A marine institute surveys life on and above the deep seabed from a ship. It needs a deep-towed, open-frame survey vehicle that carries its lamps, cameras, sonar and water sensors along the bottom, with its own battery. Commands and data pass through the ship's tow cable. The ground is rough and uncharted, so the vehicle will catch on rocks. It must then come free and return on the same cable, fit for another dive.

Ashore, two people move it by hand on its own quay cart, from the store to the ship's crane. The crane must be able to set it back on the cart on an open quay. The institute's cylindrical instruments are 72 mm in diameter. Two dry spaces are also needed, one for the compass and one for the picture recorder, with room for later instruments.

| Need | Target or limit |
|---|---|
| Yearly volume | 1 |
| Working depth | 2,000 m of sea water, IP68 |
| Towing speed | up to 2 knots |
| Attitude on one setting, 1 to 1.5 knots | within 5° of level |
| Tow cable (given) | armoured coaxial, 10.4 mm, breaks at 70 kN |
| Working pull of cable | 12 kN |
| Pull at which a caught vehicle comes free | 20 kN at most, frame not bent |
| Crane load | 13.5 kN, by a 2 tonne shackle |
| Attitude on the crane | within 6° of level |
| Vehicle mass in air | 900 kg at most |
| Vehicle length | 4.5 m at most |
| Store door, vehicle on cart | 2.1 m wide, 2.0 m high |
| Supply | 24 V, 340 W for 2.3 h |
| Each dry space | at least 350 mm across |
| Cost without instruments | about €60,000 |

The designer's answer:

**What the sea and the rocks ask**

1. *Load cases.* At 2,000 m the pressure is 1,025 × 9.81 × 2,000 = 20.1 MPa. The cable pulls with 12 kN in work. A snag must release above that, but below 20 kN; I choose 13.7 kN on a straight pull, since a pull to the side needs more. The crane case is 13.5 kN. I expect about 765 kg in air and 485 kg in water, so the crane case is 1.8 times the weight in air.

2. *Weight holds it down.* There are no thrusters, foam or skin. Two fixed fins at the stern keep it heading into the flow.

**A narrow cage inside a wide guard**

3. *Layout.* The cable's pull goes into a central cage that narrows aft. Side bays between cage and guard rails carry the battery to port, and the sonar and lead to starboard. The alternative is one box over the full 1.77 m. The tow beam would then span 1,770 mm and bend with 6.9 kN × 840 mm = 5.8 kN m, or 233 MPa in a 70 × 10 tube. In the cage it spans 756 mm and bends to 92 MPa.

4. *Frame material.* Stainless 316 tube yields at 205 MPa and can be welded without losing that. Welded aluminium softens at the joints, just where snags load the frame, and it saves weight that the vehicle needs in water. At one a year, sawn stock tube with hole-saw notches needs no tooling. The lower nose bar, first floor tube, bolt lugs, lifting beam and the cross tube at its after end are duplex 2205, which costs more but yields at 450 MPa.

5. *Flooding.* A sealed 50 × 2 tube would see 20.1 × 25 / 2 = 251 MPa at depth. Every frame tube therefore has 8 mm holes through both walls.

6. *Walls follow the snag.* Three runners join the nose to the floor. The lower nose bar, nose posts and bow sill are 50 × 8, the first floor tube 50 × 6, and lightly loaded tubes 50 × 2.

**Letting go of a rock without losing the vehicle**

7. *Release.* A weak link in the cable would leave the vehicle on the seabed. Instead the cable pulls at the tip of a folded 780 mm arm, which a bronze bolt holds to the tow beam. When the bolt parts, the arm swings up to 170° aft. The pull moves to its rear pivot and tips the vehicle over the rock.

8. *The bolt.* It is necked to 5.1 mm in two planes: 2 × 20.4 mm² × 336 MPa = 13.7 kN. A 5.5 mm neck would part at 16 kN on a straight pull, but only at 22.3 kN on a pull fully to the side. The arm's pivot pin floats 6 mm each way in slots, so the bolt carries the whole pull. A cardan cross midway between the necks shares a sideways pull equally. One bolt from each bar is sheared as proof.

9. *Lifting.* The crane has its own eye on a 50 × 8 beam, 85 mm to port and clear of the arm, so no crane lift passes through the bolt. With its ends taken as free to turn and the load spread over 96 mm of the eye's foot, the beam reaches about 200 MPa at 13.5 kN; the welded ends lower that. The eye has two shackle holes, 89 mm apart; the after one is for lead that is set aft.

**Staying level without a tailplane**

10. *Trim.* I estimate 260 N m of nose-down drag at 1 knot, rising with the square of speed. The weight acts 96 mm aft of the tow point: 4,758 N × 0.096 m = 457 N m, which balances at 1.3 knots. Four 16 kg lead weights have 18 stations. Moving them fully aft shifts the balance by 58 kg × 1.06 m / 485 kg = 127 mm. That gives 223 mm; 2 knots needs 219 mm.

**Dry rooms at 20 MPa**

11. *Small housings are cylinders.* The 170 mm electronics barrel has a 132 mm bore, and the 220 mm sonar barrel 176 mm. In 6061-T6 they reach 101 and 112 MPa at the bore. Titanium would resist the sea better, but costs far more to buy and turn, against the cost aim; hard anodising, plastic insulators and zinc anodes protect the aluminium. Each cap has two O-rings, squeezed 21%.

12. *The 350 mm rooms are spheres.* A flat cover of that width, held to 100 MPa, would be 175 × √(1.24 × 20.1 / 100) = 87 mm thick. A sphere with a 28 mm wall gives 434 mm inside and reaches 123 MPa at a 250 bar proof test. All four halves are sand-cast A356 from one pattern, then faced and grooved.

13. *The junction box is filled with oil.* A compensator keeps it at most 0.55 bar above the sea, so its many cable entries carry no depth pressure.

**Power and cables**

14. *Battery.* Twelve 2 V, 125 Ah lead-acid cells stand in a slotted crate with oil-filled compensators. They hold 3,000 Wh, or 8.8 h at 340 W. The surplus costs mass, but this vehicle needs weight.

15. *Distribution.* An isolating plug with a 16 A fuse feeds the electronics housing. Each instrument branch of the junction box has its own fuse, so a flooded plug on one branch does not end the dive. Cables are tied along the tubes. The armour ends in a potted steel socket; the conductor leaves it in a slack loop and bears no load.

16. *One clamp.* All 72 mm instruments take the same acetal cap.

**Getting it to the crane**

17. *Cart.* Four vee cradles take the floor tubes, and four sloping horns centre the vehicle as it comes down. A rear wheel carries about 3 kN. Its 25 mm stub sees 3,000 N × 45 mm = 135 N m, or 88 MPa. Bought bearings and foam-filled tyres suit a single cart. The front axle steers 45° each way. On each side a 6 mm rope round the keel tube and the chassis rail below it ties the vehicle down; both ropes are cast off before the crane lifts.

**Making**
- Frame: tube sawn, bent where needed, notched, drilled and TIG welded, with 2209 filler wherever duplex is joined.
- Lugs, brackets and fins: laser-cut; the bolt's lugs are reamed in line after welding.
- Barrels, caps, pins and stub axles: turned.
- Clamp caps, sonar saddles and battery hold-down: routed acetal.
- Cart: structural steel, MIG welded and painted, on turned aluminium hubs and rims.
- Bought: instruments, cells, connectors, seals, bearings, tyres, lead, anodes and rope.

**Assembly and service**
1. Build the cart; weld the frame, set it on the cart and lash it down.
2. Close the housings on the bench, then fit junction box, sonar and electronics.
3. Fit crate, cells and hold-down, then the spheres.
4. Clamp the instruments; fit fins and cables.
5. Pin the arm, fit the bolt, join the cable.

After a snag, the bolt's head unscrews and the rest is pushed out. Two screws in jacking holes draw each housing cap.

**Check against the brief**
- Still missing from the model that follows: the cart's brake and the eye's forward hole. The design can't be released without them, nor before the lifting eye, the bolt, and the tubes and welds named below are worked out.
- Volume, 1 a year: met; the sphere pattern and its core box are the only special tooling.
- Depth and IP68: barrels and spheres stressed as above, against yields of about 240 MPa for 6061-T6 and 165 for cast A356-T6; caps, connectors and seals to be pressure-tested.
- Speed and attitude: 3.3° nose up at 1 knot and 2.1° nose down at 1.5 by the drag estimate, against 5°. Level trim at 2 knots isn't shown, with only 4 mm to spare on that estimate: to be tested at sea, with a fifth weight aft if the drag is higher. On the 1.3 knot setting it hangs about 8° nose up at rest, and noses down when towed faster than its trim.
- Cable and working pull: not shown; 12 kN is 12 / 13.7 = 88% of the bolt's strength, and on a straight pull release comes at a fifth of the cable's. At 12 kN the necks see 12,000 / 40.8 = 294 MPa of shear, so the bronze's yield must be checked and the bolt's life under the ship's heave tested. A thicker neck would need less side swing, to release below 20 kN.
- Release: 13.7 kN on a straight pull, met. At the link's full 30° side swing it takes 13.7 / cos 30° = 15.8 kN plus friction at the trunnion's end. With 0.3 for wet stainless on stainless, a guess to be tested, that makes 13.7 / (cos 30° − 0.3 × sin 30°) = 19.1 kN: not shown, as friction above 0.36 or a bolt 5% stronger would miss it. If a trial at full swing does, that end needs a plastic washer. Frame not bent: at a pull of 16 kN, caught midway between runners, the nose bar or first floor tube reaches an estimated 215 to 220 MPa, and a corner snag brings one bolt lug to about 210 MPa. In 316 they might take a slight set. In duplex they don't: even raised by 20 / 16 to cover the highest pull, 220 MPa becomes 275, against a yield of 450. The bow sill, nose posts and runners, still 316, must be worked out for 20 kN, and the lugs' welds to the 316 tow beam for a pull at full side swing; until then this part of the need counts as missed.
- Crane load: to be proof-loaded; the 2 tonne shackle takes 19.6 kN. The beam's 200 MPa would leave almost nothing below the yield of 316; in duplex the margin is 450 / 200 = 2.25. A lift by the after hole loads the cross tube at the beam's after end most: 10.5 kN × 135 mm / 8,180 mm³ = 173 MPa, a margin of 2.6. The eye and the welds have to be worked out for the proof load. Attitude on the crane: about 4° estimated with the lead set for 1.3 knots and the shackle in the forward hole, to be tested. With the lead fully aft the centre of weight moves 64 × 1.06 / 765 = 0.089 m, which would hang the vehicle about 6° further tail down; the after hole, 89 mm further aft, takes that back. At settings between, the nearer hole is at most 45 mm, or 3°, off. Most of the 4° is heel, since the eye stands to port of the weight, so the two make about √(4² + 3²) = 5°: met by the estimate. With the lead fully forward the centre of weight moves 64 × 0.99 / 765 = 0.083 m forward, which hangs the vehicle about 5.6° nose down, or √(4² + 5.6²) = 7° off level in all: missed. The eye needs a third hole about 83 mm ahead of the first, with the beam and the arm's clearance worked out for it.
- Mass: 765 kg of the 900 allowed, met. With the 85 kg cart it makes 850 kg, over my first budget of 740 kg.
- Length: 3.97 m of 4.5, met.
- Door: 1.84 m wide over the fin bolts and 1.79 m high over the aerial, within 2.1 by 2.0 m: met.
- Supply: met, 8.8 h nominal against 2.3 h.
- Commands and data: a 448 kbit/s modem works through the cable's core; the sonar takes 20 kB/s, or 160 kbit/s. To be tried on the ship's cable.
- Dry spaces: 434 mm against 350, met; the forward half of each sphere is free for later instruments.
- Cost: not costed; quotes are needed against the €60,000 before release. Stock tube, aluminium housings, one sphere pattern and one clamp serve it.
- Moving by hand: missed on a slope, where the cart must be chocked. It needs a rear-wheel brake that holds whenever the drawbar grip is let go, sized for the quay's steepest slope. On the level, the pull that starts 850 kg is to be measured for two people.
- Setting down on the quay: the horns lead in about 60 mm sideways, the vees 65 mm lengthwise. Not shown until tried in wind with hand lines, on a braked cart.

design.py (build123d, millimetres) builds the pieces and their assembly, and ends with product, the parts list, where each made piece names the folder of its shop programs. Its other words: bodies: what moves as one, the first standing still; joins: how the copies of a body hold; joints: a tree, each at 0 in the pose drawn; after: joints that move first; holds_by: the pair that keeps a setting, or hand, or load; stops: copies that meet at the end of a range; rolls: how it runs on the floor; cables: drawn only; order: each copy with the way it comes from, and how far; show: about six seconds of the product at work; comes_out: pulls right out; slack: loose by nature, but captive; along: threaded on before the wire is fixed; yearly: how many are made in a year; spec: the ratings, loads, sizes and flows of such a product; turn: leaves its place by turning; drives: what moves each axis. Part 1 of 5:

FILE: design.py
"""Deep-towed open-frame survey vehicle, standing on its quay cart. The nose points to -x; port is -y."""

import math
from typing import NamedTuple

from build123d import *


PORT, STARBOARD = -1, 1
SIDES = (PORT, STARBOARD)
X, Y, Z = Vector(1, 0, 0), Vector(0, 1, 0), Vector(0, 0, 1)
T3, T5, T6, T8, T10, T13, T16, T19, T25 = 3.04, 4.76, 6.35, 7.94, 9.53, 12.7, 15.88, 19.05, 25.4  # stock sheet and plate
CENTRE_DEEP = 3.5  # 60 degree centre hole in a long turned piece
CUTTER_R = 5.5  # corners of routed plastic
STRETCH = 0.97  # a rubber bore is this much of what it grips

# ---- Frame
TUBE, BRACE, STAY = 50, 40, 25  # tube diameters
WALL = {TUBE: 3, BRACE: 2, STAY: 2}
LIGHT_WALL, POST_WALL, BEARER_WALL = 2, 2.5, 3  # the tubes that a snag hardly loads; the posts, lower rails and side guards; the braces that carry battery, sonar and spheres
TOP_WALL, LIFT_WALL = 6, 8  # the top rails and the rest tube; the beam under the lifting eye
NOSE_WALL, FLOOR_FRONT_WALL = 8, 6  # what meets a snag: the lower nose bar, nose posts and bow sill, and the floor's first cross tube
OUTRIGGER_WALLS = (WALL[TUBE], LIGHT_WALL, WALL[TUBE], LIGHT_WALL)  # the first and third stations lie in the cart's cradles
TOW_BEAM_D, TOW_BEAM_WALL = 70, 10  # the top rails just close its bore
BEND_R = 100
EAR = 9  # a notched end is sawn this far short of the axis of the tube that it meets
OVERHANG = 30  # a capped end runs this far past its last joint
DRAIN, DRAIN_AT = 8, 90  # flood and drain holes through both walls, near the ends of each tube and under each post
LOW_DRAIN_AT, SKID_DRAIN_AT, BEAM_DRAINS = 28, 60, (200, 60)  # close to the foot of a sloping tube; where the lifting beam is least bent
LOW_Z, MID_Z, TOP_Z = 485, 1100, 1480  # lower, guard and top rails
NOSE_Z, NOSE_Y = 655, 605  # lower nose bar, at x = 0
NOSE_TOP_X, NOSE_TOP_Y = 380, 550
STATIONS = (1000, 1780, 2630, 3560)
BOW_X, AUX_X, STERN_X, STERN_Z = 755, 2460, 3920, 560
TOP_JOINT_X, JOINT_DRAIN_AT = 2760, 30  # behind the tow lugs each top rail goes on in light tube, butt-welded
GUARD_Y = 885
TAPER = 7  # the central cage narrows aft by this angle a side
KINK = 50  # a rail bends this far from a post
BOW_POST_Y = 425
BOW_GUSSET = ((32, 70), (45, 105))  # where it meets the bow post, down from the lintel, and where it meets the leg, out from the post
BOW_BAR_X, BOW_BAR_Y, BOW_BAR_Z = 555, 303, 1615
STAY_Z, STAY_INSET = (620, 860), 12  # long stays: heights of their ends, and offset at the after post
STERN_STAY_DROP, STERN_STAY_Y = 40, 110
BEARER_Z = 565  # cross bearers of the side bays
BAY_Y = 612  # middle of each side bay
ANGLE, ANGLE_WALL, ANGLE_L = 40, 4, 890  # long bearers
ANGLE_X, ANGLE_Y = (STATIONS[1] + STATIONS[2]) / 2, 107.5
MOUNT_X, MOUNT_Y = (-325, -225, -75, 75, 225, 325), 84  # row of M8 holes in the long bearers
ZINC, ZINC_X = (70, 200, 25), (-150, 150)  # the frame's own anodes, under the starboard bay
DECK_Z = BEARER_Z + BRACE / 2 + ANGLE_WALL
FORE_BAY, AFT_BAY = STATIONS[:2], STATIONS[2:]
TRIM_LEG, TRIM_WALL, TRIM_Y, TRIM_PITCH = 30, 3, 105, 100  # rails on the starboard outriggers, fore and aft, with a row of stations for the trim weights
TRIM_Z = LOW_Z + TUBE / 2 + TRIM_WALL

# ---- Fins, as (x, z)
FIN_OUTLINE = ((2595, 930), (3580, 930), (3580, 1125), (3890, 1445), (3890, 1520), (2990, 1520), (2595, 1130))
FIN_RAIL_X, FIN_POST_Z = (STATIONS[2] + 35, STATIONS[3] - 35), 955
FIN_T = T5
FIN_STAY = (3310, 1460)  # where a wire from the cage holds the tip
SLEEVE_D, SLEEVE_WALL = 12, 1.5  # welded through the tubes, so that the fin bolts clamp solid metal

# ---- Tow gear
# The cable tows from the knuckle at the folded arm's tip, 0.72 m above the centre of the 485 kg that the vehicle weighs in water. Drag noses it down by
# about 260 N m at 1 knot, with the square of the speed, and the trim weights set the weight so far aft of the knuckle that the two cancel. As drawn that is 96 mm:
# it runs level at 1.3 knots, and within 3.5 degrees from 1 to 1.5. Other stations trim it level for any speed from a drift to 2 knots.
# The shear bolt holds the knuckle through its hollow trunnion, and the arm's pivot floats in slots, so the bolt takes the whole pull; the link swings both ways
# about the middle between its two necks, so these share the pull at any angle of the cable. They part at 13.7 kN (2 x 20.4 mm2 x 336 MPa), a fifth of the cable's strength
PIVOT = Vector(STATIONS[2], 0, 1620)
ARM_FLOAT, ARM_SIDE_PLAY = 6, 3  # each way along the arm, and in all across it: they also take up what welding moves
TOW_PIN, TOW_THREAD, TOW_THREAD_L = 30, 20, 35
RUNNING = 0.12  # d9, taken off a shaft that runs wet in a plastic bush
LUG_R, LUG_FOOT = 42, 150
GUSSET_L, GUSSET_H, GUSSET_TOP = 80, 83, 36
BUSH_WALL, BUSH_T, BUSH_LIP = 2, 2, 6  # flanged bushes
BUSH_L = 26
THRUST_D, PIVOT_SLEEVE_D = 60, 56
ARM_L, ARM_TAIL, ARM_ROOT, ARM_TIP, ARM_TIP_R = 780, 40, 120, 70, 25
ARM_DROOP = 3.5  # folded below level
ARM_SWING, KNUCKLE_SWING = 170, 165  # over a snag at the nose the cable pulls the link to 156, and the freed arm to 164
WEB_X, WEB_HOLES, WEB_HOLE_Z, WEB_HOLE = (-470, -154), (-310, -244, -178), -18, 22
PAD, PAD_T = 60, 10  # rubber rest of the folded arm
EYE_TAIL, HORN, STOP_W = 150, 46, 14  # from the knuckle: the tails of its two eyes, and the horns that carry the link's stop
KNUCKLE_RISE, EYE_DEEP = 15, 42  # the knuckle stands above the bar's middle, so that the link folds back over it
THROAT_R, THROAT_AT, BELLY_DEEP, BELLY_L = 10, -33, 80, 50  # the throat behind each eye's ring, and the belly that carries the pull round it
CROSS_W, CROSS_H, CROSS_PIN, CROSS_PLAY, TRUNNION_D = 45, 40, 20, 0.5, 25  # the cardan cross in the knuckle
LINK_L, LINK_R, LINK_BOLTS, LINK_BOLT_HOLE, LINK_END_R = 115, 21, (135, 162), 10.5, 15  # from the knuckle: the clevis's end, and the two bolts through it
SHEAR_BOLT, SHEAR_BOLT_L, SHEAR_NECK, SHEAR_NECK_W, SHEAR_HEAD = 10, 126, 5.1, 2, (17, 8)
SHEAR_THREAD, SHEAR_PITCH, SHEAR_RELIEF, SHEAR_TURNS = 12, 1.5, 3, 65
SHEAR_GAP, SHEAR_LUG_R, SHEAR_KNEE, SHEAR_FOOT, TAPPED_LUG_D, TRUNNION_L = 72, 22, (-28, -42), (-26, 34), 30, 71
SLIP = 0.04  # off a pin that is pushed into a reamed hole by hand
REAM_OVER = 0.03  # the oversize reamer, for a hole that swings on such a pin
# The crane lifts by an eye on the frame, so that no lift passes through the shear bolt; the vehicle hangs from it within 5 degrees of level, by the after hole when the trim weights are aft; with them fully forward it hangs about 7 degrees off. The eye stands beside
# the arm's swing, and its shackle stays on at sea, with a pennant that is stopped along the port top rail to the bow. The pennant is left out
LIFT = Vector(2220, -85, 1642)
LIFT_W, LIFT_HEAD, LIFT_HOLE, LIFT_AFT, LASHING_HOLE_Z = 96, 25, 18, 89, -62  # the second shackle hole is LIFT_AFT behind the first
BOW_SHACKLE = (13, 16, 21, 48, 33)  # 2 tonne bow shackle: stock, pin, jaw, inside length and width
SHACKLE_SWING = 30  # to each side
CLEVIS_D, CLEVIS_L, CLEVIS_TONGUE_D, CLEVIS_DEEP = 60, 85, 50, 67
SOCKET_THREAD, SOCKET_PITCH, SOCKET_THREAD_L = 36, 2, 42
SOCKET_L, SOCKET_NOSE, SOCKET_NOSE_L, SOCKET_BORE, SOCKET_TAIL_Z = 190, 30, 30, 14, 53
CONE_Z, CONE_L, CONE_MOUTH = 60, 50, 28
TOW_CABLE = 10.4
SOCKET_BARREL_L, RESTRICTOR_L, RESTRICTOR_TAPER, RESTRICTOR_TIP = 90, 430, 210, 24
COUPLING_L, COUPLING_END, COUPLING_Z, COUPLING_OFF, COUPLING_BEARING = 150, 30, 288, 40, 225
STRAP_Z, STRAP_RIM = (15, 120), 6

# ---- Pressure housings, for 2,000 m of sea water
# Barrels, caps and spheres are hard-anodised before they are painted, seal faces included; the coat takes half of a spigot's play
# Their tapped holes and the seats of cap screws and stud washers are masked, and greased at assembly: bare metal joins each anode to its cap, and the screws join caps and barrel
CAP_T, SPIGOT_L, SPIGOT_PLAY, SEAT_L, HARD_COAT_UM = 22, 24, 0.16, 28, 40
CORD, GROOVE_W, GROOVE_DEEP, GROOVES = 3.5, 4.8, 2.75, (4, 12)  # two piston O-rings a cap
CAP_SCREW_SUNK = 6.5
INSERT_THREAD, INSERT_PITCH, INSERT_L = 10, 1.25, 12  # the cap screws go into stainless inserts, which are set in sealant
JACK_SUNK = 11  # two M6 x 30 screws in its jacking holes lift a cap 19 mm, clear of both O-rings
PORT_THREAD, PORT_PITCH = 16, 1.5  # M16 x 1.5 of the bulkhead connectors and screw plugs
PORT_CLEAR, BACK_NUT_H = 16.5, 8  # in a cap a connector passes a plain hole, is turned until its plug points the right way, and is drawn tight by a nut inside
FOOT_R = 45  # four M8 holes in each blind cap
FOOT_PAD_D, COLLAR_HOLE, COLLAR_L, COLLAR_T = 130, {8: 11, 10: 13}, 4, 2  # pads and collars keep aluminium housings off the stainless frame
ANODE_D, ANODE_H, ANODE_STUD, SPHERE_ANODE_AT = 24, 14, 12, 225  # zinc, on each aluminium housing
CAN_X, CAN_Y = 890, -600  # upright electronics housing
CAN_D, CAN_BORE, CAN_L, CAN_SCREWS = 170, 132, 295, 6
CAN_RIB_D, CAN_RIB_Z, CAN_RIB_T = 210, 124, 6
CAN_FLANGE_D, CAN_FLANGE_T, STUD_R, STUDS, STUD_L = 224, 28, 98, 8, 85
HEAD_PORT_R, HEAD_PORTS = 44, 6
POST_D, POST_H, POST_THREAD_L, HANDLE_L, HANDLE_H, HANDLE_ROD = 30, 52, 16, 170, 42, 10
POST_THREAD, POST_NECK_R = 12, 4.7
BOARD_D, BOARD_T, BOARD_R, BOARD_WAY, STANDOFF_L = 124, 1.6, 54, 26, 50
STOOL_Z, STOOL_W, STOOL_HOLE, STOOL_BEND = 700, 190, 170, 6
BASE_L, BASE_PITCH, BASE_HOLE, SHELF, SPACER_D, SPACER_WALL, SPACER_L = 200, 150, 132, 172, 16, 2.5, 38
BAFFLE_W = 120
SOUNDER_SLOT, LEAD_SLOT = 12, 8  # open slots that pass the moulded leads of the echo sounder and of the small sensors
SOUNDER_D, SOUNDER_H, SOUNDER_FLANGE, SOUNDER_FLANGE_T, SOUNDER_R = 130, 118, 164, 8, 74
SONAR_D, SONAR_BORE, SONAR_L, SONAR_SCREWS = 220, 176, 480, 8  # dark housing in the starboard bay
SONAR_X, SONAR_Z, SONAR_PORT_R, SONAR_PORTS = 1740, 880, 40, 3
RACK_R, RACK_D, RACK_WAY, RACK_GAP, RACK_ROD, MODULE, MODULE_L = 72, 170, 44, 60, 350, 90, 250
RACK_TUBE, RACK_TUBE_WALL = 12, 1.5
SADDLE_R, SADDLE_EAR, SADDLE_BOLT_Y, SADDLE_WAIST, SADDLE_FOOT, EAR_T, SPLIT = 130, 162, 145, 65, 102, 25, 2
JUNCTION_X, JUNCTION_L, JUNCTION_PORT_R, SHELF_L = 2160, 120, 66, 240
JUNCTION_RING = ("to sphere", "to tow", "to sonar", "to camera", "to bow probe", "oil", "to trunk", "to ctd", "to depth gauge", "to altimeter")  # the lid's ports, from aft round by starboard
LID_INNER_R, LID_INNER = 34, {"to survey camera": 90, "to recorder": 270}  # two more inside that ring; the anode stands aft of the middle
JUNCTION_BOARD_D, JUNCTION_POST_R, JUNCTION_POST_ANGLES = 170, 78, (90, 198, 270, 342)  # uneven, so that the board goes on one way only
WEIGHT = (90, 200, 80)  # lead trim weights

# ---- Battery
CRATE_X, CRATE_H = 2150, 226
CELL_L, CELL_W, CELL_H, CELL_LID, CELL_INSET, CELL_CAP_D, CELL_CAP_H = 112, 99, 261, 65, 12, 44, 115
CELLS, CELL_POST_X, CELL_POST_H = 6, 34, 18  # two rows
FILLER, FILLER_PITCH, FILLER_L = 24, 2, 12  # each compensator screws into its cell's filler hole
CRATE_L, CRATE_W = CELLS * CELL_L + 1 + 2 * T3, 2 * CELL_W + 1 + 2 * T3
CRATE_BEND = 4
SLOT_W, SLOT_L, SLOT_X, END_SLOT_L, SLOT_Z = 28, 245, 152, 105, (66, 120, 174)
HOLD_L, HOLD_W = 700, 244
# Each latch nut is drawn tight, to 5 N m, on a sleeve that stands on the crate's hook, so its 3 kN go no further. Only the rubber cushions press
# the hold-down on the cells: eight, squeezed 2 mm, give 2.5 kN, which is 2.4 times the cells' weight and puts under 30 MPa into the hooks' bars
LATCH_X, LATCH_W, LATCH_Z, LATCH_ROD, LATCH_R, LATCH_H = 215, 100, 792, 8, 12, 115
LATCH_Y = (CRATE_W + T16) / 2
HOOK, LATCH_THREAD_L = (640, 16), 25  # a bar along each side of the rim, which bridges the slots
CUSHION_D, CUSHION_SQUEEZE, LARGE_WASHER = 24, 2, (8.4, 24, 2)  # ISO 7093 M8
ISOLATOR_X, ISOLATOR_LEGS, ISOLATOR_Z, ISOLATOR_D, ISOLATOR_L = 258, 115, 105, 46, 150

# ---- Stern spheres
SPHERES = (Vector(3400, -535, 920), Vector(3520, 520, 1010))
SPHERE_R, SPHERE_TILT = 245, 30
SPHERE_WALL = 28  # 123 MPa at the proof pressure
SPHERE_FLANGE_R, SPHERE_FLANGE_T, SPHERE_BOLT_R, SPHERE_BOLTS = 285, 16, 268, 12
POLE_D, POLE_Z = 90, 254
SPHERE_CORD, SPHERE_SEALS, SPHERE_GROOVE_W, SPHERE_GROOVE_DEEP = 4, (491, 508), 5.4, 1.5  # two O-rings by their bores, which the sea presses against the grooves' inner walls
DISC_R, LEAK_PROBE_R = 219, 195
DISC_SEAT, DISC_EARS, DISC_EAR_R, DISC_EAR_D, DISC_POCKET = 2.5, (90, 200, 340), 224, 21, 22  # uneven, so that the disc goes in one way only
YOKE_ANGLES, YOKE_R, YOKE_ARM = (15, 75, 105, 165), (248, 288), 66
COMPASS, COMPASS_PITCH, COMPASS_X = (120, 120, 80), 100, 85
RECORDER = (150, 120, 60)  # it has the compass's four holes
LEDGE_L, LEDGE_FOOT, LEDGE_DROP, LEDGE_BOLT, LEDGE_BOLT_Y = 145, 65, 20, 42, 42  # the compass's level shelf

# ---- Instruments and their clamps
POD_D = 72  # camera, strobe, probe and compensator all take the same clamp
CLAMP_W, CLAMP_H, CLAMP_PITCH = 116, 48, 92
SEAT_PLAY = 0.3  # lets two welded saddles take one instrument, which the caps draw to the bottom of its seats
CLAMP_BOLT, CLAMP_TAP_L, STOOD_OFF, FLOOR_STOOD_OFF, SURVEY_STOOD_OFF, STANDOFF_WEB = 70, 25, 110, 60, 100, (50, 50)
LAMP = Vector(115, 120, 715)  # where the lamp's axis meets its bracket
TILT_RANGE = 38
LAMP_D, LAMP_FLANGE_D, LAMP_RING_R, DOME_R, DOME_Y, DOME_DROP = 40, 78, 45, 95, 130, 33
LAMP_SLOT_R, LAMP_SLOT_W = 31, 6.8
STROBE_Z, STROBE_TILT, STROBE_SLOT_R, SWIVEL = 965, 20, 92, (220, 96)
CAMERA_Y = -190
SURVEY_Z, SURVEY_BEARING, SURVEY_ENDS = 680, -37, (-120, 55)  # the camera that looks down at the lit seabed: behind the bow sill, its window 85 above the runners' soles
BOW_PLATE, BOW_PLATE_Y, BOW_PROBE_X, BEACON_X = (160, 70), -265, -72, 38
CTD_BEARING, CTD_Z = -30, (1170, 1350)
COMPENSATOR_Y = (90, 250)
STERN_SENSORS = ((230, 55, 922), (95, 130, 805))  # from the after port fin post, and height

# ---- Cart
WHEEL_D, TYRE_W, RIM_D, RIM_FLANGE_D, RIM_W = 350, 160, 130, 150, 120
FRONT_X, FRONT_TRACK, REAR_X, REAR_TRACK = 1275, 650, 2695, 990
STEER, STEER_RANGE = -6, 45
CHASSIS_X, CHASSIS_Y, CHASSIS_Z, BOX_W, BOX_H, BOX_WALL = (940, 2720), 335, 405, 40, 80, 2
STRUT_LEAN, STRUT_W = 75, 46
STRUT_PAD_L, RAIL_DRAIN_AT = 120, 20  # a pad, welded all round, takes each strut's load into the side walls of its rail, which drains beyond it
CRADLE, CRADLE_TIP, CRADLE_PLAY = (100, 70), 12, 2
LASH_D, LASH_X = 6, 2010  # ropes that tie the keel tubes to the chassis rails, just ahead of the junction shelf
GUIDE_X, GUIDE_W, GUIDE_KNEE, GUIDE_H, GUIDE_LEAN = (1690, 2530), 34, 70, 135, 55  # horns that centre the keel tubes as the crane lowers
AXLE_D, AXLE_WALL = 40, 5
BEARING_BORE, BEARING_D, BEARING_W, BEARING_SPLIT = 25, 52, 15, 33.6  # 6205-2RS, sealed on both faces
HUB_D, HUB_L, HUB_FLANGE_T, HUB_BORE, RIM_WEB, RIM_BOLT_R = 66, 90, 10, 46, 8, 46
STUB_SHANK, STUB_COLLAR, STUB_THREAD, STUB_THREAD_L, AXLE_WASHER_D = 40, 40, 16, 30, 32
HUB_SEAT = BEARING_D - 0.012  # 52 M7: the outer rings turn under the load
BOSS_L, STEER_PLATE_Z, STEER_PLATE_R, PEG_D, PEG_L, PEG_R = 100, 330, 118, 25, 118, 100
KINGPIN_D, KINGPIN_BUSH_L, KINGPIN_THREAD_L = 40, 30, 32
HITCH_X, HITCH_RISE, HITCH_GAP, HITCH_R, HITCH_PIN = -75, 25, 67, 26, 20
DRAWBAR_D, DRAWBAR_WALL = 35, 4
FORK_ROOT, FORK_KNEE, FORK_Y = 900, 1340, 140  # from the hitch: where two braces leave the bar, and where they turn parallel to it
DRAWBAR_L, GRIP_D, GRIP_L = 1900, 35, 360
DRAWBAR_RISE = 18.4  # above level, where it meets the lower nose bar; the grip is then 0.8 m high and 0.6 m clear of the nose

# ---- Standard fasteners: pitch, clearance hole, across flats, hexagon head, nut, lock nut, socket head, key, washer
PITCH = {4: 0.7, 5: 0.8, 6: 1, 8: 1.25, 10: 1.5, 12: 1.75, 16: 2, 20: 2.5}
CLEAR = {4: 4.5, 5: 5.5, 6: 6.6, 8: 9, 10: 11, 12: 13.5, 16: 17.5, 20: 21}
FLATS = {6: 10, 8: 13, 10: 16, 12: 18, 16: 24, 20: 30}
HEX_HEAD = {6: 4, 8: 5.3, 10: 6.4}
NUT_H = {6: 5.2, 8: 6.8, 10: 8.4, 12: 10.8, 16: 14.8, 20: 18}
LOCK_NUT_H = {6: 7, 8: 9.2, 10: 11.4, 12: 14.4, 16: 19.6, 20: 24}
SOCKET_HEAD = {4: (7, 3), 6: (10, 5), 8: (13, 6)}
WASHER = {6: (6.4, 12, 1.6), 8: (8.4, 16, 1.6), 10: (10.5, 20, 2), 12: (13, 24, 2.5), 16: (17, 30, 3), 20: (21, 37, 3)}
W6, W8 = (WASHER[m][2] for m in (6, 8))
SUNK_HEAD = {5: (11.2, 3), 8: (17.9, 5)}  # ISO 10642: head and key
SET_SCREW_L = 12  # ISO 4026
CONNECTOR_HEX, PLUG_AXIS, PLUG_TAIL = 8, 34, 42  # wet-mate connector and its right-angle plug


# ================================================================ Modelling helpers

LOW, HIGH = (Align.CENTER, Align.CENTER, Align.MIN), (Align.CENTER, Align.CENTER, Align.MAX)


def sin(angle):
    return math.sin(math.radians(angle))


def cos(angle):
    return math.cos(math.radians(angle))


def tan(angle):
    return math.tan(math.radians(angle))


def polar(r, angle, z=0):
    return Vector(r * cos(angle), r * sin(angle), z)


def ring(r, count, start=0, z=0):
    return [polar(r, start + 360 * k / count, z) for k in range(count)]


def corners(length, width, z=0):
    return [Vector(i * length / 2, j * width / 2, z) for i in (-1, 1) for j in (-1, 1)]


def at(origin, z=Z, x=None):
    """The place of a piece whose z axis points along z."""
    return Plane(Vector(origin), x_dir=x, z_dir=z).location


def point(place, *xyz):
    """A point of a placed piece, in the product's frame."""
    return (place * Pos(*xyz)).position


def heading(place, way):
    return point(place, way) - place.position


class Bore(NamedTuple):
    """One cut of a round tool: a twist drill, a flat-bottomed cutter, a tap or a reamer."""

    at: Vector
    way: Vector
    d: float
    depth: float
    tool: str = "drill"
    blind: bool = False
    pitch: float = 0
    sink: float = 0

    @property
    def core(self):
        return round(self.d - self.pitch + 1e-6, 1)

    @property
    def drilled(self):
        return self.depth + 3 * self.pitch


def clear_holes(points, way, m, depth):
    return [Bore(p, way, CLEAR[m], depth) for p in points]


def tapped_holes(points, way, m, depth, blind=False, pitch=None):
    return [Bore(p, way, m, depth, "tap", blind, pitch or PITCH[m]) for p in points]


def cut_holes(bores):
    """Takes the holes out of the piece that is being built."""
    for b in bores:
        with Locations(at(b.at, b.way)):
            Cylinder(b.d / 2, b.depth, align=LOW, mode=Mode.SUBTRACT)
            if b.blind and b.tool == "tap":
                Cylinder(b.core / 2, b.drilled, align=LOW, mode=Mode.SUBTRACT)
            if b.sink:
                Cone(b.sink / 2, b.d / 2, (b.sink - b.d) / 2, align=LOW, mode=Mode.SUBTRACT)


def eased(profile):
    """The corners (r, z) of a turned profile; a third number chamfers that corner."""
    out = []
    for k, (r, z, *c) in enumerate(profile):
        for other in (profile[k - 1], profile[(k + 1) % len(profile)]) if c else ():
            step = c[0] / math.dist((r, z), other[:2])
            out.append((r + (other[0] - r) * step, z + (other[1] - z) * step))
        out += [] if c else [(r, z)]
    return out


def centre_hole(z):
    return [(CENTRE_DEEP * tan(30), z), (0, z - CENTRE_DEEP)]


def half_section(profile):
    with BuildSketch(Plane.XZ) as section:
        with BuildLine():
            Polyline(eased(profile), close=True)
        make_face()
    return section.sketch


def turned(profile, bores=()):
    with BuildPart() as piece:
        revolve(half_section(profile), axis=Axis.Z)
        cut_holes(bores)
    return piece.part


def outline(points):
    """A straight-sided face in the sketch that is being built."""
    points = [tuple(p)[:2] for p in points]
    turn = sum(a[0] * b[1] - a[1] * b[0] for a, b in zip(points, points[1:] + points[:1]))
    Polygon(*(points if turn > 0 else points[::-1]), align=None)


def round_holes(points, d):
    with Locations(*points):
        Circle(d / 2, mode=Mode.SUBTRACT)


def open_slot(start, length, width, angle=0):
    """From the middle of a hole out through the edge."""
    with Locations(Pos(start) * Rot(0, 0, angle)):
        Rectangle(length, width, align=(Align.MIN, Align.CENTER), mode=Mode.SUBTRACT)


def arc_slots(r, middles, sweep_angle, width):
    for middle in middles:
        with BuildLine(mode=Mode.PRIVATE) as track:
            CenterArc((0, 0), r, middle - sweep_angle / 2, sweep_angle)
        SlotArc(track.edges()[0], width, mode=Mode.SUBTRACT)


def sawn_tube(d, wall, length):
    with BuildPart() as piece:
        with BuildSketch():
            Circle(d / 2)
            Circle(d / 2 - wall, mode=Mode.SUBTRACT)
        extrude(amount=length)
    return piece.part


class Tube(NamedTuple):
    """A tube from node to node, with its notches and holes, all in the frame of what it is welded into."""

    nodes: tuple
    d: float
    up: Vector
    cuts: tuple = ()
    short: tuple = (EAR, EAR)
    own_wall: float = 0  # where it is not the usual one
    drains: tuple = (DRAIN_AT, DRAIN_AT)
    drain_way: Vector = Z
    floods: bool = True  # a tube that stays ashore is only vented, from below

    @property
    def wall(self):
        return self.own_wall or WALL.get(self.d, DRAWBAR_WALL)

    @property
    def plane(self):
        along = (self.nodes[1] - self.nodes[0]).normalized()
        return Plane(self.nodes[0], x_dir=along, z_dir=self.up - along * self.up.dot(along))

    @property
    def place(self):
        return self.plane.location

    @property
    def path(self):
        """The centre line's corners in the piece's own frame, from one sawn end to the other."""
        p = [self.plane.to_local_coords(n) for n in self.nodes]
        return [p[0] + X * self.short[0], *p[1:-1], p[-1] + (p[-2] - p[-1]).normalized() * self.short[1]]

    @property
    def bores(self):
        plane, p = self.plane, self.path
        own = [b._replace(at=plane.to_local_coords(b.at), way=plane.to_local_coords(plane.origin + b.way)) for b in self.cuts]
        for end, inner, run in zip((p[0], p[-1]), (p[1], p[-2]), self.drains):
            along = (inner - end).normalized()
            up = (self.drain_way - along * along.dot(self.drain_way)).normalized()
            own.append(Bore(end + along * run - up * (self.d / 2 + 1), up, DRAIN, self.d + 2 if self.floods else self.d / 2))
        return own


NOTCH_REACH = 70


def saddle(node, way, d=TUBE):
    """The notch for a tube that runs on through the node."""
    way = way.normalized()
    return Bore(node - way * NOTCH_REACH, way, d, 2 * NOTCH_REACH, "flat")


def corner(node, way, d=TUBE):
    """The notch for a tube that ends at the node and leaves it along way."""
    way = way.normalized()
    return Bore(node + way * NOTCH_REACH, -way, d, NOTCH_REACH, "flat", True)


def weep(foot, way=Z):
    """Through the tube on which a post stands, so that both run dry."""
    way = way.normalized()
    return Bore(foot - way * (TUBE / 2 + 1), way, DRAIN, TUBE + 2)


def tube_piece(tube):
    path = tube.path
    with BuildPart() as piece:
        with BuildSketch(Plane.YZ.offset(path[0].X)):
            Circle(tube.d / 2)
            Circle(tube.d / 2 - tube.wall, mode=Mode.SUBTRACT)
        if len(path) == 2:
            extrude(amount=path[1].X - path[0].X)
        else:
            with BuildLine():
                FilletPolyline(*path, radius=BEND_R)
            sweep()
        cut_holes(tube.bores)
    return piece.part


# ================================================================ Frame: welded from stainless tube


def cage(x, side, z):
    """A point in a side of the central cage."""
    return Vector(x, side * (NOSE_TOP_Y - (x - NOSE_TOP_X) * tan(TAPER)), z)


def guard(x, side, z):
    """A point in a side guard, which flares from the nose to the second station."""
    return Vector(x, side * min(GUARD_Y, NOSE_Y + (GUARD_Y - NOSE_Y) * x / (STATIONS[1] - KINK)), z)


def cage_way(side):
    return polar(1, -side * TAPER)


def guard_way(x, side):
    return guard(x + 1, side, 0) - guard(x, side, 0)


def nose(side, z):
    """A point on a raked nose post."""
    foot, head = Vector(0, side * NOSE_Y, NOSE_Z), Vector(NOSE_TOP_X, side * NOSE_TOP_Y, TOP_Z)
    return foot + (head - foot) * ((z - NOSE_Z) / (TOP_Z - NOSE_Z))


def rake(side):
    return nose(side, TOP_Z) - nose(side, NOSE_Z)


def runner(side):
    """The way of a lower rail from the nose down to the floor."""
    return guard(STATIONS[0] - KINK, side, LOW_Z) - nose(side, NOSE_Z)


def on_runner(x, side):
    return nose(side, NOSE_Z) + runner(side) * (x / runner(side).X)


def cross_hole(centre, side):
    return Bore(centre + Y * side * (TUBE / 2 + 1), -Y * side, SLEEVE_D, TUBE + 2)


def lower_rail(side):
    start = nose(side, NOSE_Z)
    nodes = (start, start + runner(side), guard(STATIONS[1] - KINK, side, LOW_Z), guard(STATIONS[3] + KINK, side, LOW_Z), guard(STERN_X, side, STERN_Z), Vector(STERN_X, 0, STERN_Z))
    return Tube(nodes, TUBE, Z, (saddle(start, Y), corner(start, rake(side)), *(weep(guard(x, side, LOW_Z)) for x in STATIONS)), (EAR, 0), POST_WALL)


def guard_rail(side):
    nodes = (nose(side, MID_Z), *(guard(x, side, MID_Z) for x in (STATIONS[0] - KINK, STATIONS[1] - KINK, STERN_X)), Vector(STERN_X, 0, MID_Z))
    return Tube(nodes, TUBE, Z, (saddle(nodes[0], rake(side)), *(cross_hole(guard(x, side, MID_Z), side) for x in FIN_RAIL_X)), (EAR, 0), POST_WALL)


def top_rail(side):
    start = nose(side, TOP_Z)
    return Tube((start, cage(TOP_JOINT_X, side, TOP_Z)), TUBE, Z, (saddle(start, Y), corner(start, -rake(side))), (EAR, 0), TOP_WALL, (DRAIN_AT, JOINT_DRAIN_AT))


def stern_top_rail(side):
    return Tube((cage(TOP_JOINT_X, side, TOP_Z), cage(STATIONS[3], side, TOP_Z)), TUBE, Z, (), (0, -OVERHANG), LIGHT_WALL)


def keel_tube(side):
    return Tube((cage(STATIONS[0], side, LOW_Z), cage(STATIONS[3], side, LOW_Z)), TUBE, Z, tuple(weep(cage(x, side, LOW_Z)) for x in (*STATIONS, AUX_X)), (-OVERHANG, -OVERHANG))


def nose_bar(z):
    weeps = tuple(weep(nose(side, z), rake(side)) for side in SIDES if z == NOSE_Z)
    return Tube((nose(PORT, z), nose(STARBOARD, z)), TUBE, Z, weeps, (-OVERHANG, -OVERHANG), NOSE_WALL if z == NOSE_Z else LIGHT_WALL)


def nose_post(side):
    nodes = (nose(side, NOSE_Z), nose(side, TOP_Z))
    return Tube(nodes, TUBE, Y * side, tuple(saddle(n, Y) for n in nodes), own_wall=NOSE_WALL)


def upright(foot, top_z, way, holes=(), wall=0):
    """A post between two level tubes that both run along way."""
    nodes = (foot, Vector(foot.X, foot.Y, top_z))
    return Tube(nodes, TUBE, way, (*(saddle(n, way) for n in nodes), *holes), own_wall=wall)


def cage_post(x, side):
    return upright(cage(x, side, LOW_Z), TOP_Z, -cage_way(side), wall=POST_WALL)


def guard_post(x, side):
    return upright(guard(x, side, LOW_Z), MID_Z, -guard_way(x, side), wall=POST_WALL)


def fin_post(x, side):
    return upright(guard(x, side, LOW_Z), MID_Z, -X, [cross_hole(guard(x, side, FIN_POST_Z), side)], POST_WALL)


def bow_post(side):
    return upright(Vector(BOW_X, side * BOW_POST_Y, on_runner(BOW_X, side).Z), TOP_Z, Y * side, wall=POST_WALL)


def cage_cross(x, z, wall=LIGHT_WALL):
    """Across the cage; the floor's tube is the top's, turned over."""
    posts = Z if z == LOW_Z else -Z
    nodes = [cage(x, side, z) for side in SIDES]
    cuts = [saddle(n, cage_way(side)) for n, side in zip(nodes, SIDES)] + [corner(n, posts) for n in nodes if x != BOW_X]
    return Tube(tuple(nodes if z == LOW_Z else nodes[::-1]), TUBE, posts, tuple(cuts), own_wall=wall)


def bow_sill():
    cuts = [saddle(on_runner(BOW_X, side), runner(side)) for side in SIDES] + [weep(bow_post(side).nodes[0]) for side in SIDES]
    return Tube(tuple(on_runner(BOW_X, side) for side in SIDES), TUBE, Z, tuple(cuts), own_wall=NOSE_WALL)


SKID = (Vector(0, 0, NOSE_Z), Vector(BOW_X, 0, on_runner(BOW_X, PORT).Z), Vector(STATIONS[0], 0, LOW_Z))


def skid(fore, aft):  # a third runner, down the middle: it shares a snag between nose bar, sill and floor
    return Tube((fore, aft), TUBE, Z, (saddle(fore, Y), saddle(aft, Y)), drains=(SKID_DRAIN_AT, SKID_DRAIN_AT))


def lifting_beam():  # carries the lifting eye, and keeps the tow beam from twisting
    fore, aft = (Vector(x, LIFT.Y, TOP_Z) for x in (STATIONS[1], AUX_X))
    return Tube((fore, aft), TUBE, Z, (saddle(fore, Y, TOW_BEAM_D), saddle(aft, Y)), (TUBE / 2 + 1, EAR), LIFT_WALL, BEAM_DRAINS)


def outrigger(x, side):
    inner, outer = cage(x, side, LOW_Z), guard(x, side, LOW_Z)
    return Tube((inner, outer), TUBE, Z, (saddle(inner, cage_way(side)), corner(inner, Z), saddle(outer, guard_way(x, side)), corner(outer, Z)), own_wall=OUTRIGGER_WALLS[STATIONS.index(x)])


def diagonal(x, side):
    upper, lower = cage(x, side, TOP_Z), guard(x, side, MID_Z)
    return Tube((upper, lower), BRACE, Z, (saddle(upper, cage_way(side)), corner(upper, -Z), saddle(lower, X)), drains=(DRAIN_AT, LOW_DRAIN_AT))


def between_posts(a, b):
    return Tube((a, b), BRACE, Z, (saddle(a, Z), saddle(b, Z)), own_wall=BEARER_WALL)


def cross_bearer(x, side):
    return between_posts(cage(x, side, BEARER_Z), guard(x, side, BEARER_Z))


def sphere_rail(side):
    return between_posts(cage(STATIONS[2], side, MID_Z), cage(STATIONS[3], side, MID_Z))


def long_stay(side):
    front, post = Vector(BOW_X, side * BOW_POST_Y, STAY_Z[0]), cage(AUX_X, side, STAY_Z[1])
    return Tube((front, post - Y * side * STAY_INSET), STAY, Z, (saddle(front, Z), saddle(post, Z)), drains=(LOW_DRAIN_AT, DRAIN_AT))


def stern_stay(side):
    upper, lower = cage(STATIONS[3], side, TOP_Z - STERN_STAY_DROP), Vector(STERN_X, side * STERN_STAY_Y, MID_Z)
    return Tube((upper, lower), BRACE, Z, (saddle(upper, Z), saddle(lower, Y)), drains=(DRAIN_AT, LOW_DRAIN_AT))


def bow_leg(side):
    foot, head = Vector(BOW_X, side * BOW_POST_Y, TOP_Z), Vector(BOW_BAR_X, side * BOW_BAR_Y, BOW_BAR_Z)
    return Tube((foot, head), BRACE, Y * side, (saddle(foot, Y), saddle(head, Y, BRACE)), drains=(LOW_DRAIN_AT, DRAIN_AT), drain_way=Y)


def bow_bar():
    return Tube(tuple(bow_leg(side).nodes[1] for side in SIDES), BRACE, Z, (), (-OVERHANG, -OVERHANG))


# Every kind of frame tube with its copies; the first copy gives the piece
TUBES = {
    **{f"{hand} lower rail": [lower_rail(side)] for hand, side in (("Port", PORT), ("Starboard", STARBOARD))},
    **{f"{hand} guard rail": [guard_rail(side)] for hand, side in (("Port", PORT), ("Starboard", STARBOARD))},
    **{f"{hand} top rail": [top_rail(side)] for hand, side in (("Port", PORT), ("Starboard", STARBOARD))},
    **{f"{hand} long stay": [long_stay(side)] for hand, side in (("Port", PORT), ("Starboard", STARBOARD))},
    **{f"{hand} stern stay": [stern_stay(side)] for hand, side in (("Port", PORT), ("Starboard", STARBOARD))},
    **{f"{hand} outrigger {k}": [outrigger(x, side)] for hand, side in (("Port", PORT), ("Starboard", STARBOARD)) for k, x in zip("ABCD", STATIONS)},
    **{f"{hand} diagonal {k}": [diagonal(x, side)] for hand, side in (("Port", PORT), ("Starboard", STARBOARD)) for k, x in zip("BC", STATIONS[1:])},
    "Cross tube A": [cage_cross(STATIONS[0], LOW_Z, FLOOR_FRONT_WALL)],
    "Cross tube B": [cage_cross(STATIONS[1], LOW_Z)],
    **{f"Cross tube {k}": [cage_cross(x, z) for z in (LOW_Z, TOP_Z)] for k, x in zip("CD", STATIONS[2:])},
    "Roof tube": [cage_cross(STATIONS[0], TOP_Z)],
    "Tow beam": [cage_cross(STATIONS[1], TOP_Z, TOW_BEAM_WALL)._replace(d=TOW_BEAM_D)],  # carries the shear bolt's lugs
    **{f"Cross bearer {k}": [cross_bearer(x, side) for side in SIDES] for k, x in zip("BC", STATIONS[1:])},
    "Keel tube": [keel_tube(side) for side in SIDES],
    "Cage post": [cage_post(x, side) for side in SIDES for x in (*STATIONS, AUX_X)],
    "Guard post": [guard_post(x, side) for side in SIDES for x in STATIONS[:2]],
    "Fin post": [fin_post(x, side) for side in SIDES for x in STATIONS[2:]],
    "Rest tube": [cage_cross(AUX_X, TOP_Z, TOP_WALL)],
    "Lifting beam": [lifting_beam()],
    "Sphere rail": [sphere_rail(side) for side in SIDES],
    "Bow sill": [bow_sill()],
    "Bow lintel": [cage_cross(BOW_X, TOP_Z)],
    "Bow post": [bow_post(side) for side in SIDES],
    "Bow leg": [bow_leg(side) for side in SIDES],
    "Bow bar": [bow_bar()],
    "Lower nose bar": [nose_bar(NOSE_Z)],
    "Upper nose bar": [nose_bar(TOP_Z)],
    "Nose post": [nose_post(side) for side in SIDES],
    "Stern top rail": [stern_top_rail(side) for side in SIDES],
    "Nose skid": [skid(*SKID[:2])],
    "Floor skid": [skid(*SKID[1:])],
}


def make_port_lower_rail():
    return tube_piece(TUBES["Port lower rail"][0])


def make_starboard_lower_rail():
    return tube_piece(TUBES["Starboard lower rail"][0])


def make_port_guard_rail():
    return tube_piece(TUBES["Port guard rail"][0])


def make_starboard_guard_rail():
    return tube_piece(TUBES["Starboard guard rail"][0])


def make_port_top_rail():
    return tube_piece(TUBES["Port top rail"][0])


def make_starboard_top_rail():
    return tube_piece(TUBES["Starboard top rail"][0])


def make_port_long_stay():
    return tube_piece(TUBES["Port long stay"][0])


def make_starboard_long_stay():
    return tube_piece(TUBES["Starboard long stay"][0])


def make_port_stern_stay():
    return tube_piece(TUBES["Port stern stay"][0])


def make_starboard_stern_stay():
    return tube_piece(TUBES["Starboard stern stay"][0])


def make_port_outrigger_a():
    return tube_piece(TUBES["Port outrigger A"][0])


def make_port_outrigger_b():
    return tube_piece(TUBES["Port outrigger B"][0])


def make_port_outrigger_c():
    return tube_piece(TUBES["Port outrigger C"][0])


def make_port_outrigger_d():
    return tube_piece(TUBES["Port outrigger D"][0])


def make_starboard_outrigger_a():
    return tube_piece(TUBES["Starboard outrigger A"][0])


def make_starboard_outrigger_b():
    return tube_piece(TUBES["Starboard outrigger B"][0])


def make_starboard_outrigger_c():
    return tube_piece(TUBES["Starboard outrigger C"][0])


def make_starboard_outrigger_d():
    return tube_piece(TUBES["Starboard outrigger D"][0])


def make_port_diagonal_b():
    return tube_piece(TUBES["Port diagonal B"][0])


def make_port_diagonal_c():
    return tube_piece(TUBES["Port diagonal C"][0])


def make_starboard_diagonal_b():
    return tube_piece(TUBES["Starboard diagonal B"][0])


def make_starboard_diagonal_c():
    return tube_piece(TUBES["Starboard diagonal C"][0])


def make_cross_tube_a():
    return tube_piece(TUBES["Cross tube A"][0])


def make_cross_tube_b():
    return tube_piece(TUBES["Cross tube B"][0])


def make_cross_tube_c():
    return tube_piece(TUBES["Cross tube C"][0])


def make_cross_tube_d():
    return tube_piece(TUBES["Cross tube D"][0])


def make_roof_tube():
    return tube_piece(TUBES["Roof tube"][0])


def make_tow_beam():
    return tube_piece(TUBES["Tow beam"][0])


def make_cross_bearer_b():
    return tube_piece(TUBES["Cross bearer B"][0])


def make_cross_bearer_c():
    return tube_piece(TUBES["Cross bearer C"][0])


def make_keel_tube():
    return tube_piece(TUBES["Keel tube"][0])


def make_cage_post():
    return tube_piece(TUBES["Cage post"][0])


def make_guard_post():
    return tube_piece(TUBES["Guard post"][0])


def make_fin_post():
    return tube_piece(TUBES["Fin post"][0])


def make_rest_tube():
    return tube_piece(TUBES["Rest tube"][0])


def make_lifting_beam():
    return tube_piece(TUBES["Lifting beam"][0])


def make_sphere_rail():
    return tube_piece(TUBES["Sphere rail"][0])


def make_bow_sill():
    return tube_piece(TUBES["Bow sill"][0])


def make_bow_lintel():
    return tube_piece(TUBES["Bow lintel"][0])


def make_bow_post():
    return tube_piece(TUBES["Bow post"][0])


def make_bow_leg():
    return tube_piece(TUBES["Bow leg"][0])


def make_bow_bar():
    return tube_piece(TUBES["Bow bar"][0])


def make_lower_nose_bar():
    return tube_piece(TUBES["Lower nose bar"][0])


def make_upper_nose_bar():
    return tube_piece(TUBES["Upper nose bar"][0])


def make_nose_post():
    return tube_piece(TUBES["Nose post"][0])


def make_stern_top_rail():
    return tube_piece(TUBES["Stern top rail"][0])


def make_nose_skid():
    return tube_piece(TUBES["Nose skid"][0])


def make_floor_skid():
    return tube_piece(TUBES["Floor skid"][0])


def leg_way(side):
    """Level, from a bow post toward the head of its leg."""
    foot, head = bow_leg(side).nodes
    return Vector(head.X - foot.X, head.Y - foot.Y)


def make_bow_gusset():
    """Blends a bow post into the leg above it."""
    downs, outs = BOW_GUSSET
    slope = (BOW_BAR_Z - TOP_Z) / leg_way(PORT).length
    with BuildPart() as gusset:
        with BuildSketch():
            outline([(TUBE / 2, -down) for down in downs[::-1]] + [(out, out * slope - BRACE / 2 * math.hypot(1, slope)) for out in outs])
        extrude(amount=T8)
    return gusset.part


def disc(d, thickness):
    with BuildPart() as piece:
        with BuildSketch():
            Circle(d / 2)
        extrude(amount=thickness)
    return piece.part


def make_tube_cap():
    return disc(TUBE, T3)


def make_brace_cap():
    return disc(BRACE, T3)


def cap_place(tube, end):
    return tube.place * at(tube.path[-end], X if end else -X)


LONG_BEARER_HOLES = clear_holes([Vector(x, ANGLE_Y - MOUNT_Y, ANGLE_WALL) for x in MOUNT_X + ZINC_X], -Z, 8, ANGLE_WALL)


def angle_bar(leg, wall, length, bores):
    with BuildPart() as bar:
        with BuildSketch(Plane.YZ):
            outline([(0, 0), (leg, 0), (leg, wall), (wall, wall), (wall, leg), (0, leg)])
        extrude(amount=length / 2, both=True)
        cut_holes(bores)
    return bar.part


def make_long_bearer():
    return angle_bar(ANGLE, ANGLE_WALL, ANGLE_L, LONG_BEARER_HOLES)


def trim_stations(bay):
    """From the middle of a bay between two stations."""
    count = (bay[1] - bay[0] - TUBE) // TRIM_PITCH
    return [(k - (count - 1) / 2) * TRIM_PITCH for k in range(count)]


def trim_length(bay):
    return bay[1] - bay[0] + TUBE / 2


def trim_holes(bay):
    return clear_holes([Vector(x, TRIM_Y - MOUNT_Y, TRIM_WALL) for x in trim_stations(bay)], -Z, 8, TRIM_WALL)


def make_fore_trim_rail():
    return angle_bar(TRIM_LEG, TRIM_WALL, trim_length(FORE_BAY), trim_holes(FORE_BAY))


def make_aft_trim_rail():
    return angle_bar(TRIM_LEG, TRIM_WALL, trim_length(AFT_BAY), trim_holes(AFT_BAY))


FIN_BOLTS = [(x, MID_Z) for x in FIN_RAIL_X] + [(x, FIN_POST_Z) for x in STATIONS[2:]]


def make_fin():
    x0, z0 = FIN_OUTLINE[0]
    with BuildPart() as fin:
        with BuildSketch() as blade:
            outline([(x - x0, z - z0) for x, z in FIN_OUTLINE])
            fillet(blade.vertices(), 6)
            round_holes([(x - x0, z - z0) for x, z in FIN_BOLTS], CLEAR[8])
            round_holes([(FIN_STAY[0] - x0, FIN_STAY[1] - z0)], CLEAR[8])
        extrude(amount=FIN_T)
    return fin.part


def make_fin_sleeve():
    return sawn_tube(SLEEVE_D, SLEEVE_WALL, TUBE)


# ================================================================ Tow gear

LUG_Y = cage(PIVOT.X, STARBOARD, 0).Y
LUG_H = PIVOT.Z - TOP_Z - TUBE / 2
SLEEVE_L = round(2 * (LUG_Y - T13 / 2 - BUSH_T) - ARM_SIDE_PLAY)
JOURNAL_L = round(2 * (LUG_Y + T13 / 2) + 1)
REST_Z = TOP_Z + TUBE / 2 + T6 + PAD_T
ARM = Pos(PIVOT) * Rot(0, -ARM_DROOP, 0)
BAR_Z = PIVOT_SLEEVE_D / 2
KNUCKLE = ARM * Pos(-ARM_L, 0, BAR_Z + T16 / 2 + KNUCKLE_RISE)
EYE_GAP, LINK_GAP = CROSS_W + CROSS_PLAY, CROSS_H + CROSS_PLAY
LINK_H = LINK_GAP + 2 * T10
BAR_TOP = T16 / 2 - KNUCKLE_RISE  # from the knuckle
BAR_END = (LINK_H / 2 / cos(180 - KNUCKLE_SWING) + BAR_TOP) / tan(180 - KNUCKLE_SWING)  # the link lies on this edge at the end of its swing
EYE_FRONT = math.sqrt(ARM_TIP_R**2 - (LINK_GAP / 2) ** 2)
LINK_NECK = EYE_GAP * cos(SHACKLE_SWING) - 2 * EYE_FRONT * sin(SHACKLE_SWING)  # it meets the front of an eye at each end of its side swing
CLEVIS = KNUCKLE * at(-X * LINK_L, -X, Z)  # z runs toward the cable, x along the cross's pins
SOCKET = CLEVIS * Pos(0, 0, CLEVIS_L)
RESTRICTOR = SOCKET * Pos(0, 0, SOCKET_L - SOCKET_NOSE_L)
COUPLING = RESTRICTOR * Rot(0, 0, COUPLING_BEARING) * Pos(COUPLING_OFF, 0, COUPLING_Z)


def make_tow_lug():
    """The pair is tacked to the rails with the arm pinned between them as their jig."""
    with BuildPart() as lug:
        with BuildSketch():
            Circle(LUG_R)
            outline([(-LUG_FOOT / 2, -LUG_H), (LUG_FOOT / 2, -LUG_H), polar(LUG_R, 15), polar(LUG_R, 165)])
            SlotOverall(TOW_PIN - RUNNING + 2 * ARM_FLOAT, TOW_PIN + 0.2, mode=Mode.SUBTRACT)
        extrude(amount=T13)
    return lug.part


def make_lug_gusset():
    with BuildPart() as gusset:
        with BuildSketch():
            outline([(0, 0), (GUSSET_L, 0), (GUSSET_L, 10), (GUSSET_TOP, GUSSET_H), (0, GUSSET_H)])
        extrude(amount=T10)
    return gusset.part


def plate(length, width, thickness, radius=5, bores=()):
    with BuildPart() as piece:
        with BuildSketch():
            RectangleRounded(length, width, radius)
        extrude(amount=thickness)
        cut_holes(bores)
    return piece.part


def make_rest_plate():
    return plate(PAD + 10, PAD + 10, T6)


def make_rest_pad():
    return plate(PAD, PAD, PAD_T)

TOW_PIN_PROFILE = [(0, -JOURNAL_L / 2 - TOW_THREAD_L), (TOW_THREAD / 2, -JOURNAL_L / 2 - TOW_THREAD_L, 1.5), (TOW_THREAD / 2, -JOURNAL_L / 2), ((TOW_PIN - RUNNING) / 2, -JOURNAL_L / 2, 1)]
TOW_PIN_PROFILE += [(r, -z, *c) for r, z, *c in TOW_PIN_PROFILE[::-1]]
COTTER_Z = JOURNAL_L / 2 + T5 + NUT_H[TOW_THREAD] + 5
TOW_PIN_HOLES = [Bore(Vector(TOW_THREAD / 2, 0, side * COTTER_Z), -X, 5, TOW_THREAD) for side in SIDES]


def make_tow_pin():
    return turned(TOW_PIN_PROFILE, TOW_PIN_HOLES)


def make_thrust_washer():
    with BuildPart() as washer:
        with BuildSketch():
            Circle(THRUST_D / 2)
            Circle(CLEAR[TOW_THREAD] / 2, mode=Mode.SUBTRACT)
        extrude(amount=T5)
    return washer.part


def bushed_profile(d, length, shaft, bush_l):
    """Thick tube with an H7 seat for a flanged bush in each end; what lies against its flange keeps each bush in."""
    seat = shaft / 2 + BUSH_WALL
    half = [(seat - 1, bush_l - length / 2), (seat, bush_l - length / 2), (seat, -length / 2, 0.5), (d / 2, -length / 2)]
    return half + [(r, -z, *c) for r, z, *c in half[::-1]]


def make_pivot_sleeve():
    return turned(bushed_profile(PIVOT_SLEEVE_D, SLEEVE_L, TOW_PIN, BUSH_L))


def make_tow_bar():
    """Its tip is narrowed to lie between the knuckle's eyes."""
    with BuildPart() as bar:
        with BuildSketch():
            half = [(ARM_TAIL, ARM_ROOT / 2), (EYE_TAIL - ARM_L, ARM_TIP / 2), (EYE_TAIL - ARM_L, EYE_GAP / 2), (BAR_END - ARM_L, EYE_GAP / 2)]
            outline(half + [(x, -y) for x, y in half[::-1]])
        extrude(amount=T16)
    return bar.part


LIFTING_EYE_HOLES = [Bore(X * x + Z * T16, -Z, LIFT_HOLE, T16, sink=LIFT_HOLE + 2) for x in (0, LIFT_AFT)]


def make_lifting_eye():
    """Stands beside the arm, which swings clear of it and of its shackle. The lower hole takes a handling line."""
    foot = TOP_Z + TUBE / 2 - LIFT.Z
    with BuildPart() as eye:
        with BuildSketch():
            with Locations((0, 0), (LIFT_AFT, 0)):
                Circle(LIFT_HEAD)
            outline([(-LIFT_W / 2, foot), (LIFT_AFT + LIFT_W / 2, foot), X * LIFT_AFT + polar(LIFT_HEAD, 10), polar(LIFT_HEAD, 170)])
            round_holes([(0, LASHING_HOLE_Z)], WEB_HOLE)
        extrude(amount=T16)
        cut_holes(LIFTING_EYE_HOLES)
    return eye.part


def make_lifting_shackle():
    """The pin's axis is z, and the bow points along x."""
    stock, pin, jaw, inside, width = BOW_SHACKLE
    ear, r = (jaw + stock) / 2, (width + stock) / 2
    centre = pin / 2 + inside - width / 2
    waist = centre - math.sqrt(r**2 - ear**2)
    with BuildPart() as shackle:
        with Locations(at(X * centre, Y, X)):
            Torus(r, stock / 2)
        Box(2 * centre, 2 * stock, jaw, mode=Mode.SUBTRACT)
        with Locations(*[Z * side * ear for side in SIDES]):
            Cylinder(pin, stock)
            Box(waist, stock - 2, stock - 2, align=(Align.MIN, Align.CENTER, Align.CENTER))
        Cylinder(pin / 2, 2 * width, mode=Mode.SUBTRACT)
    return shackle.part


SHACKLE_HALF_W = BOW_SHACKLE[2] / 2 + BOW_SHACKLE[0]


def make_lifting_pin():
    r = BOW_SHACKLE[1] / 2
    return turned([(0, -SHACKLE_HALF_W), (r, -SHACKLE_HALF_W, 1), (r, SHACKLE_HALF_W), (r + 4, SHACKLE_HALF_W), (r + 4, SHACKLE_HALF_W + 14, 3), (0, SHACKLE_HALF_W + 14)], [Bore(Vector(r + 4, 0, SHACKLE_HALF_W + 7), -X, 6, 2 * r + 8)])


TRUNNION_SCREW_Z = TRUNNION_D / 2 - SLIP / 2 + SET_SCREW_L
KNUCKLE_EYE_HOLES = [Bore(Z * T13, -Z, TRUNNION_D, T13, "ream"), *tapped_holes([Vector(0, ARM_TIP_R, T13 / 2)], -Y, 6, ARM_TIP_R - TRUNNION_D / 2 + 1)]
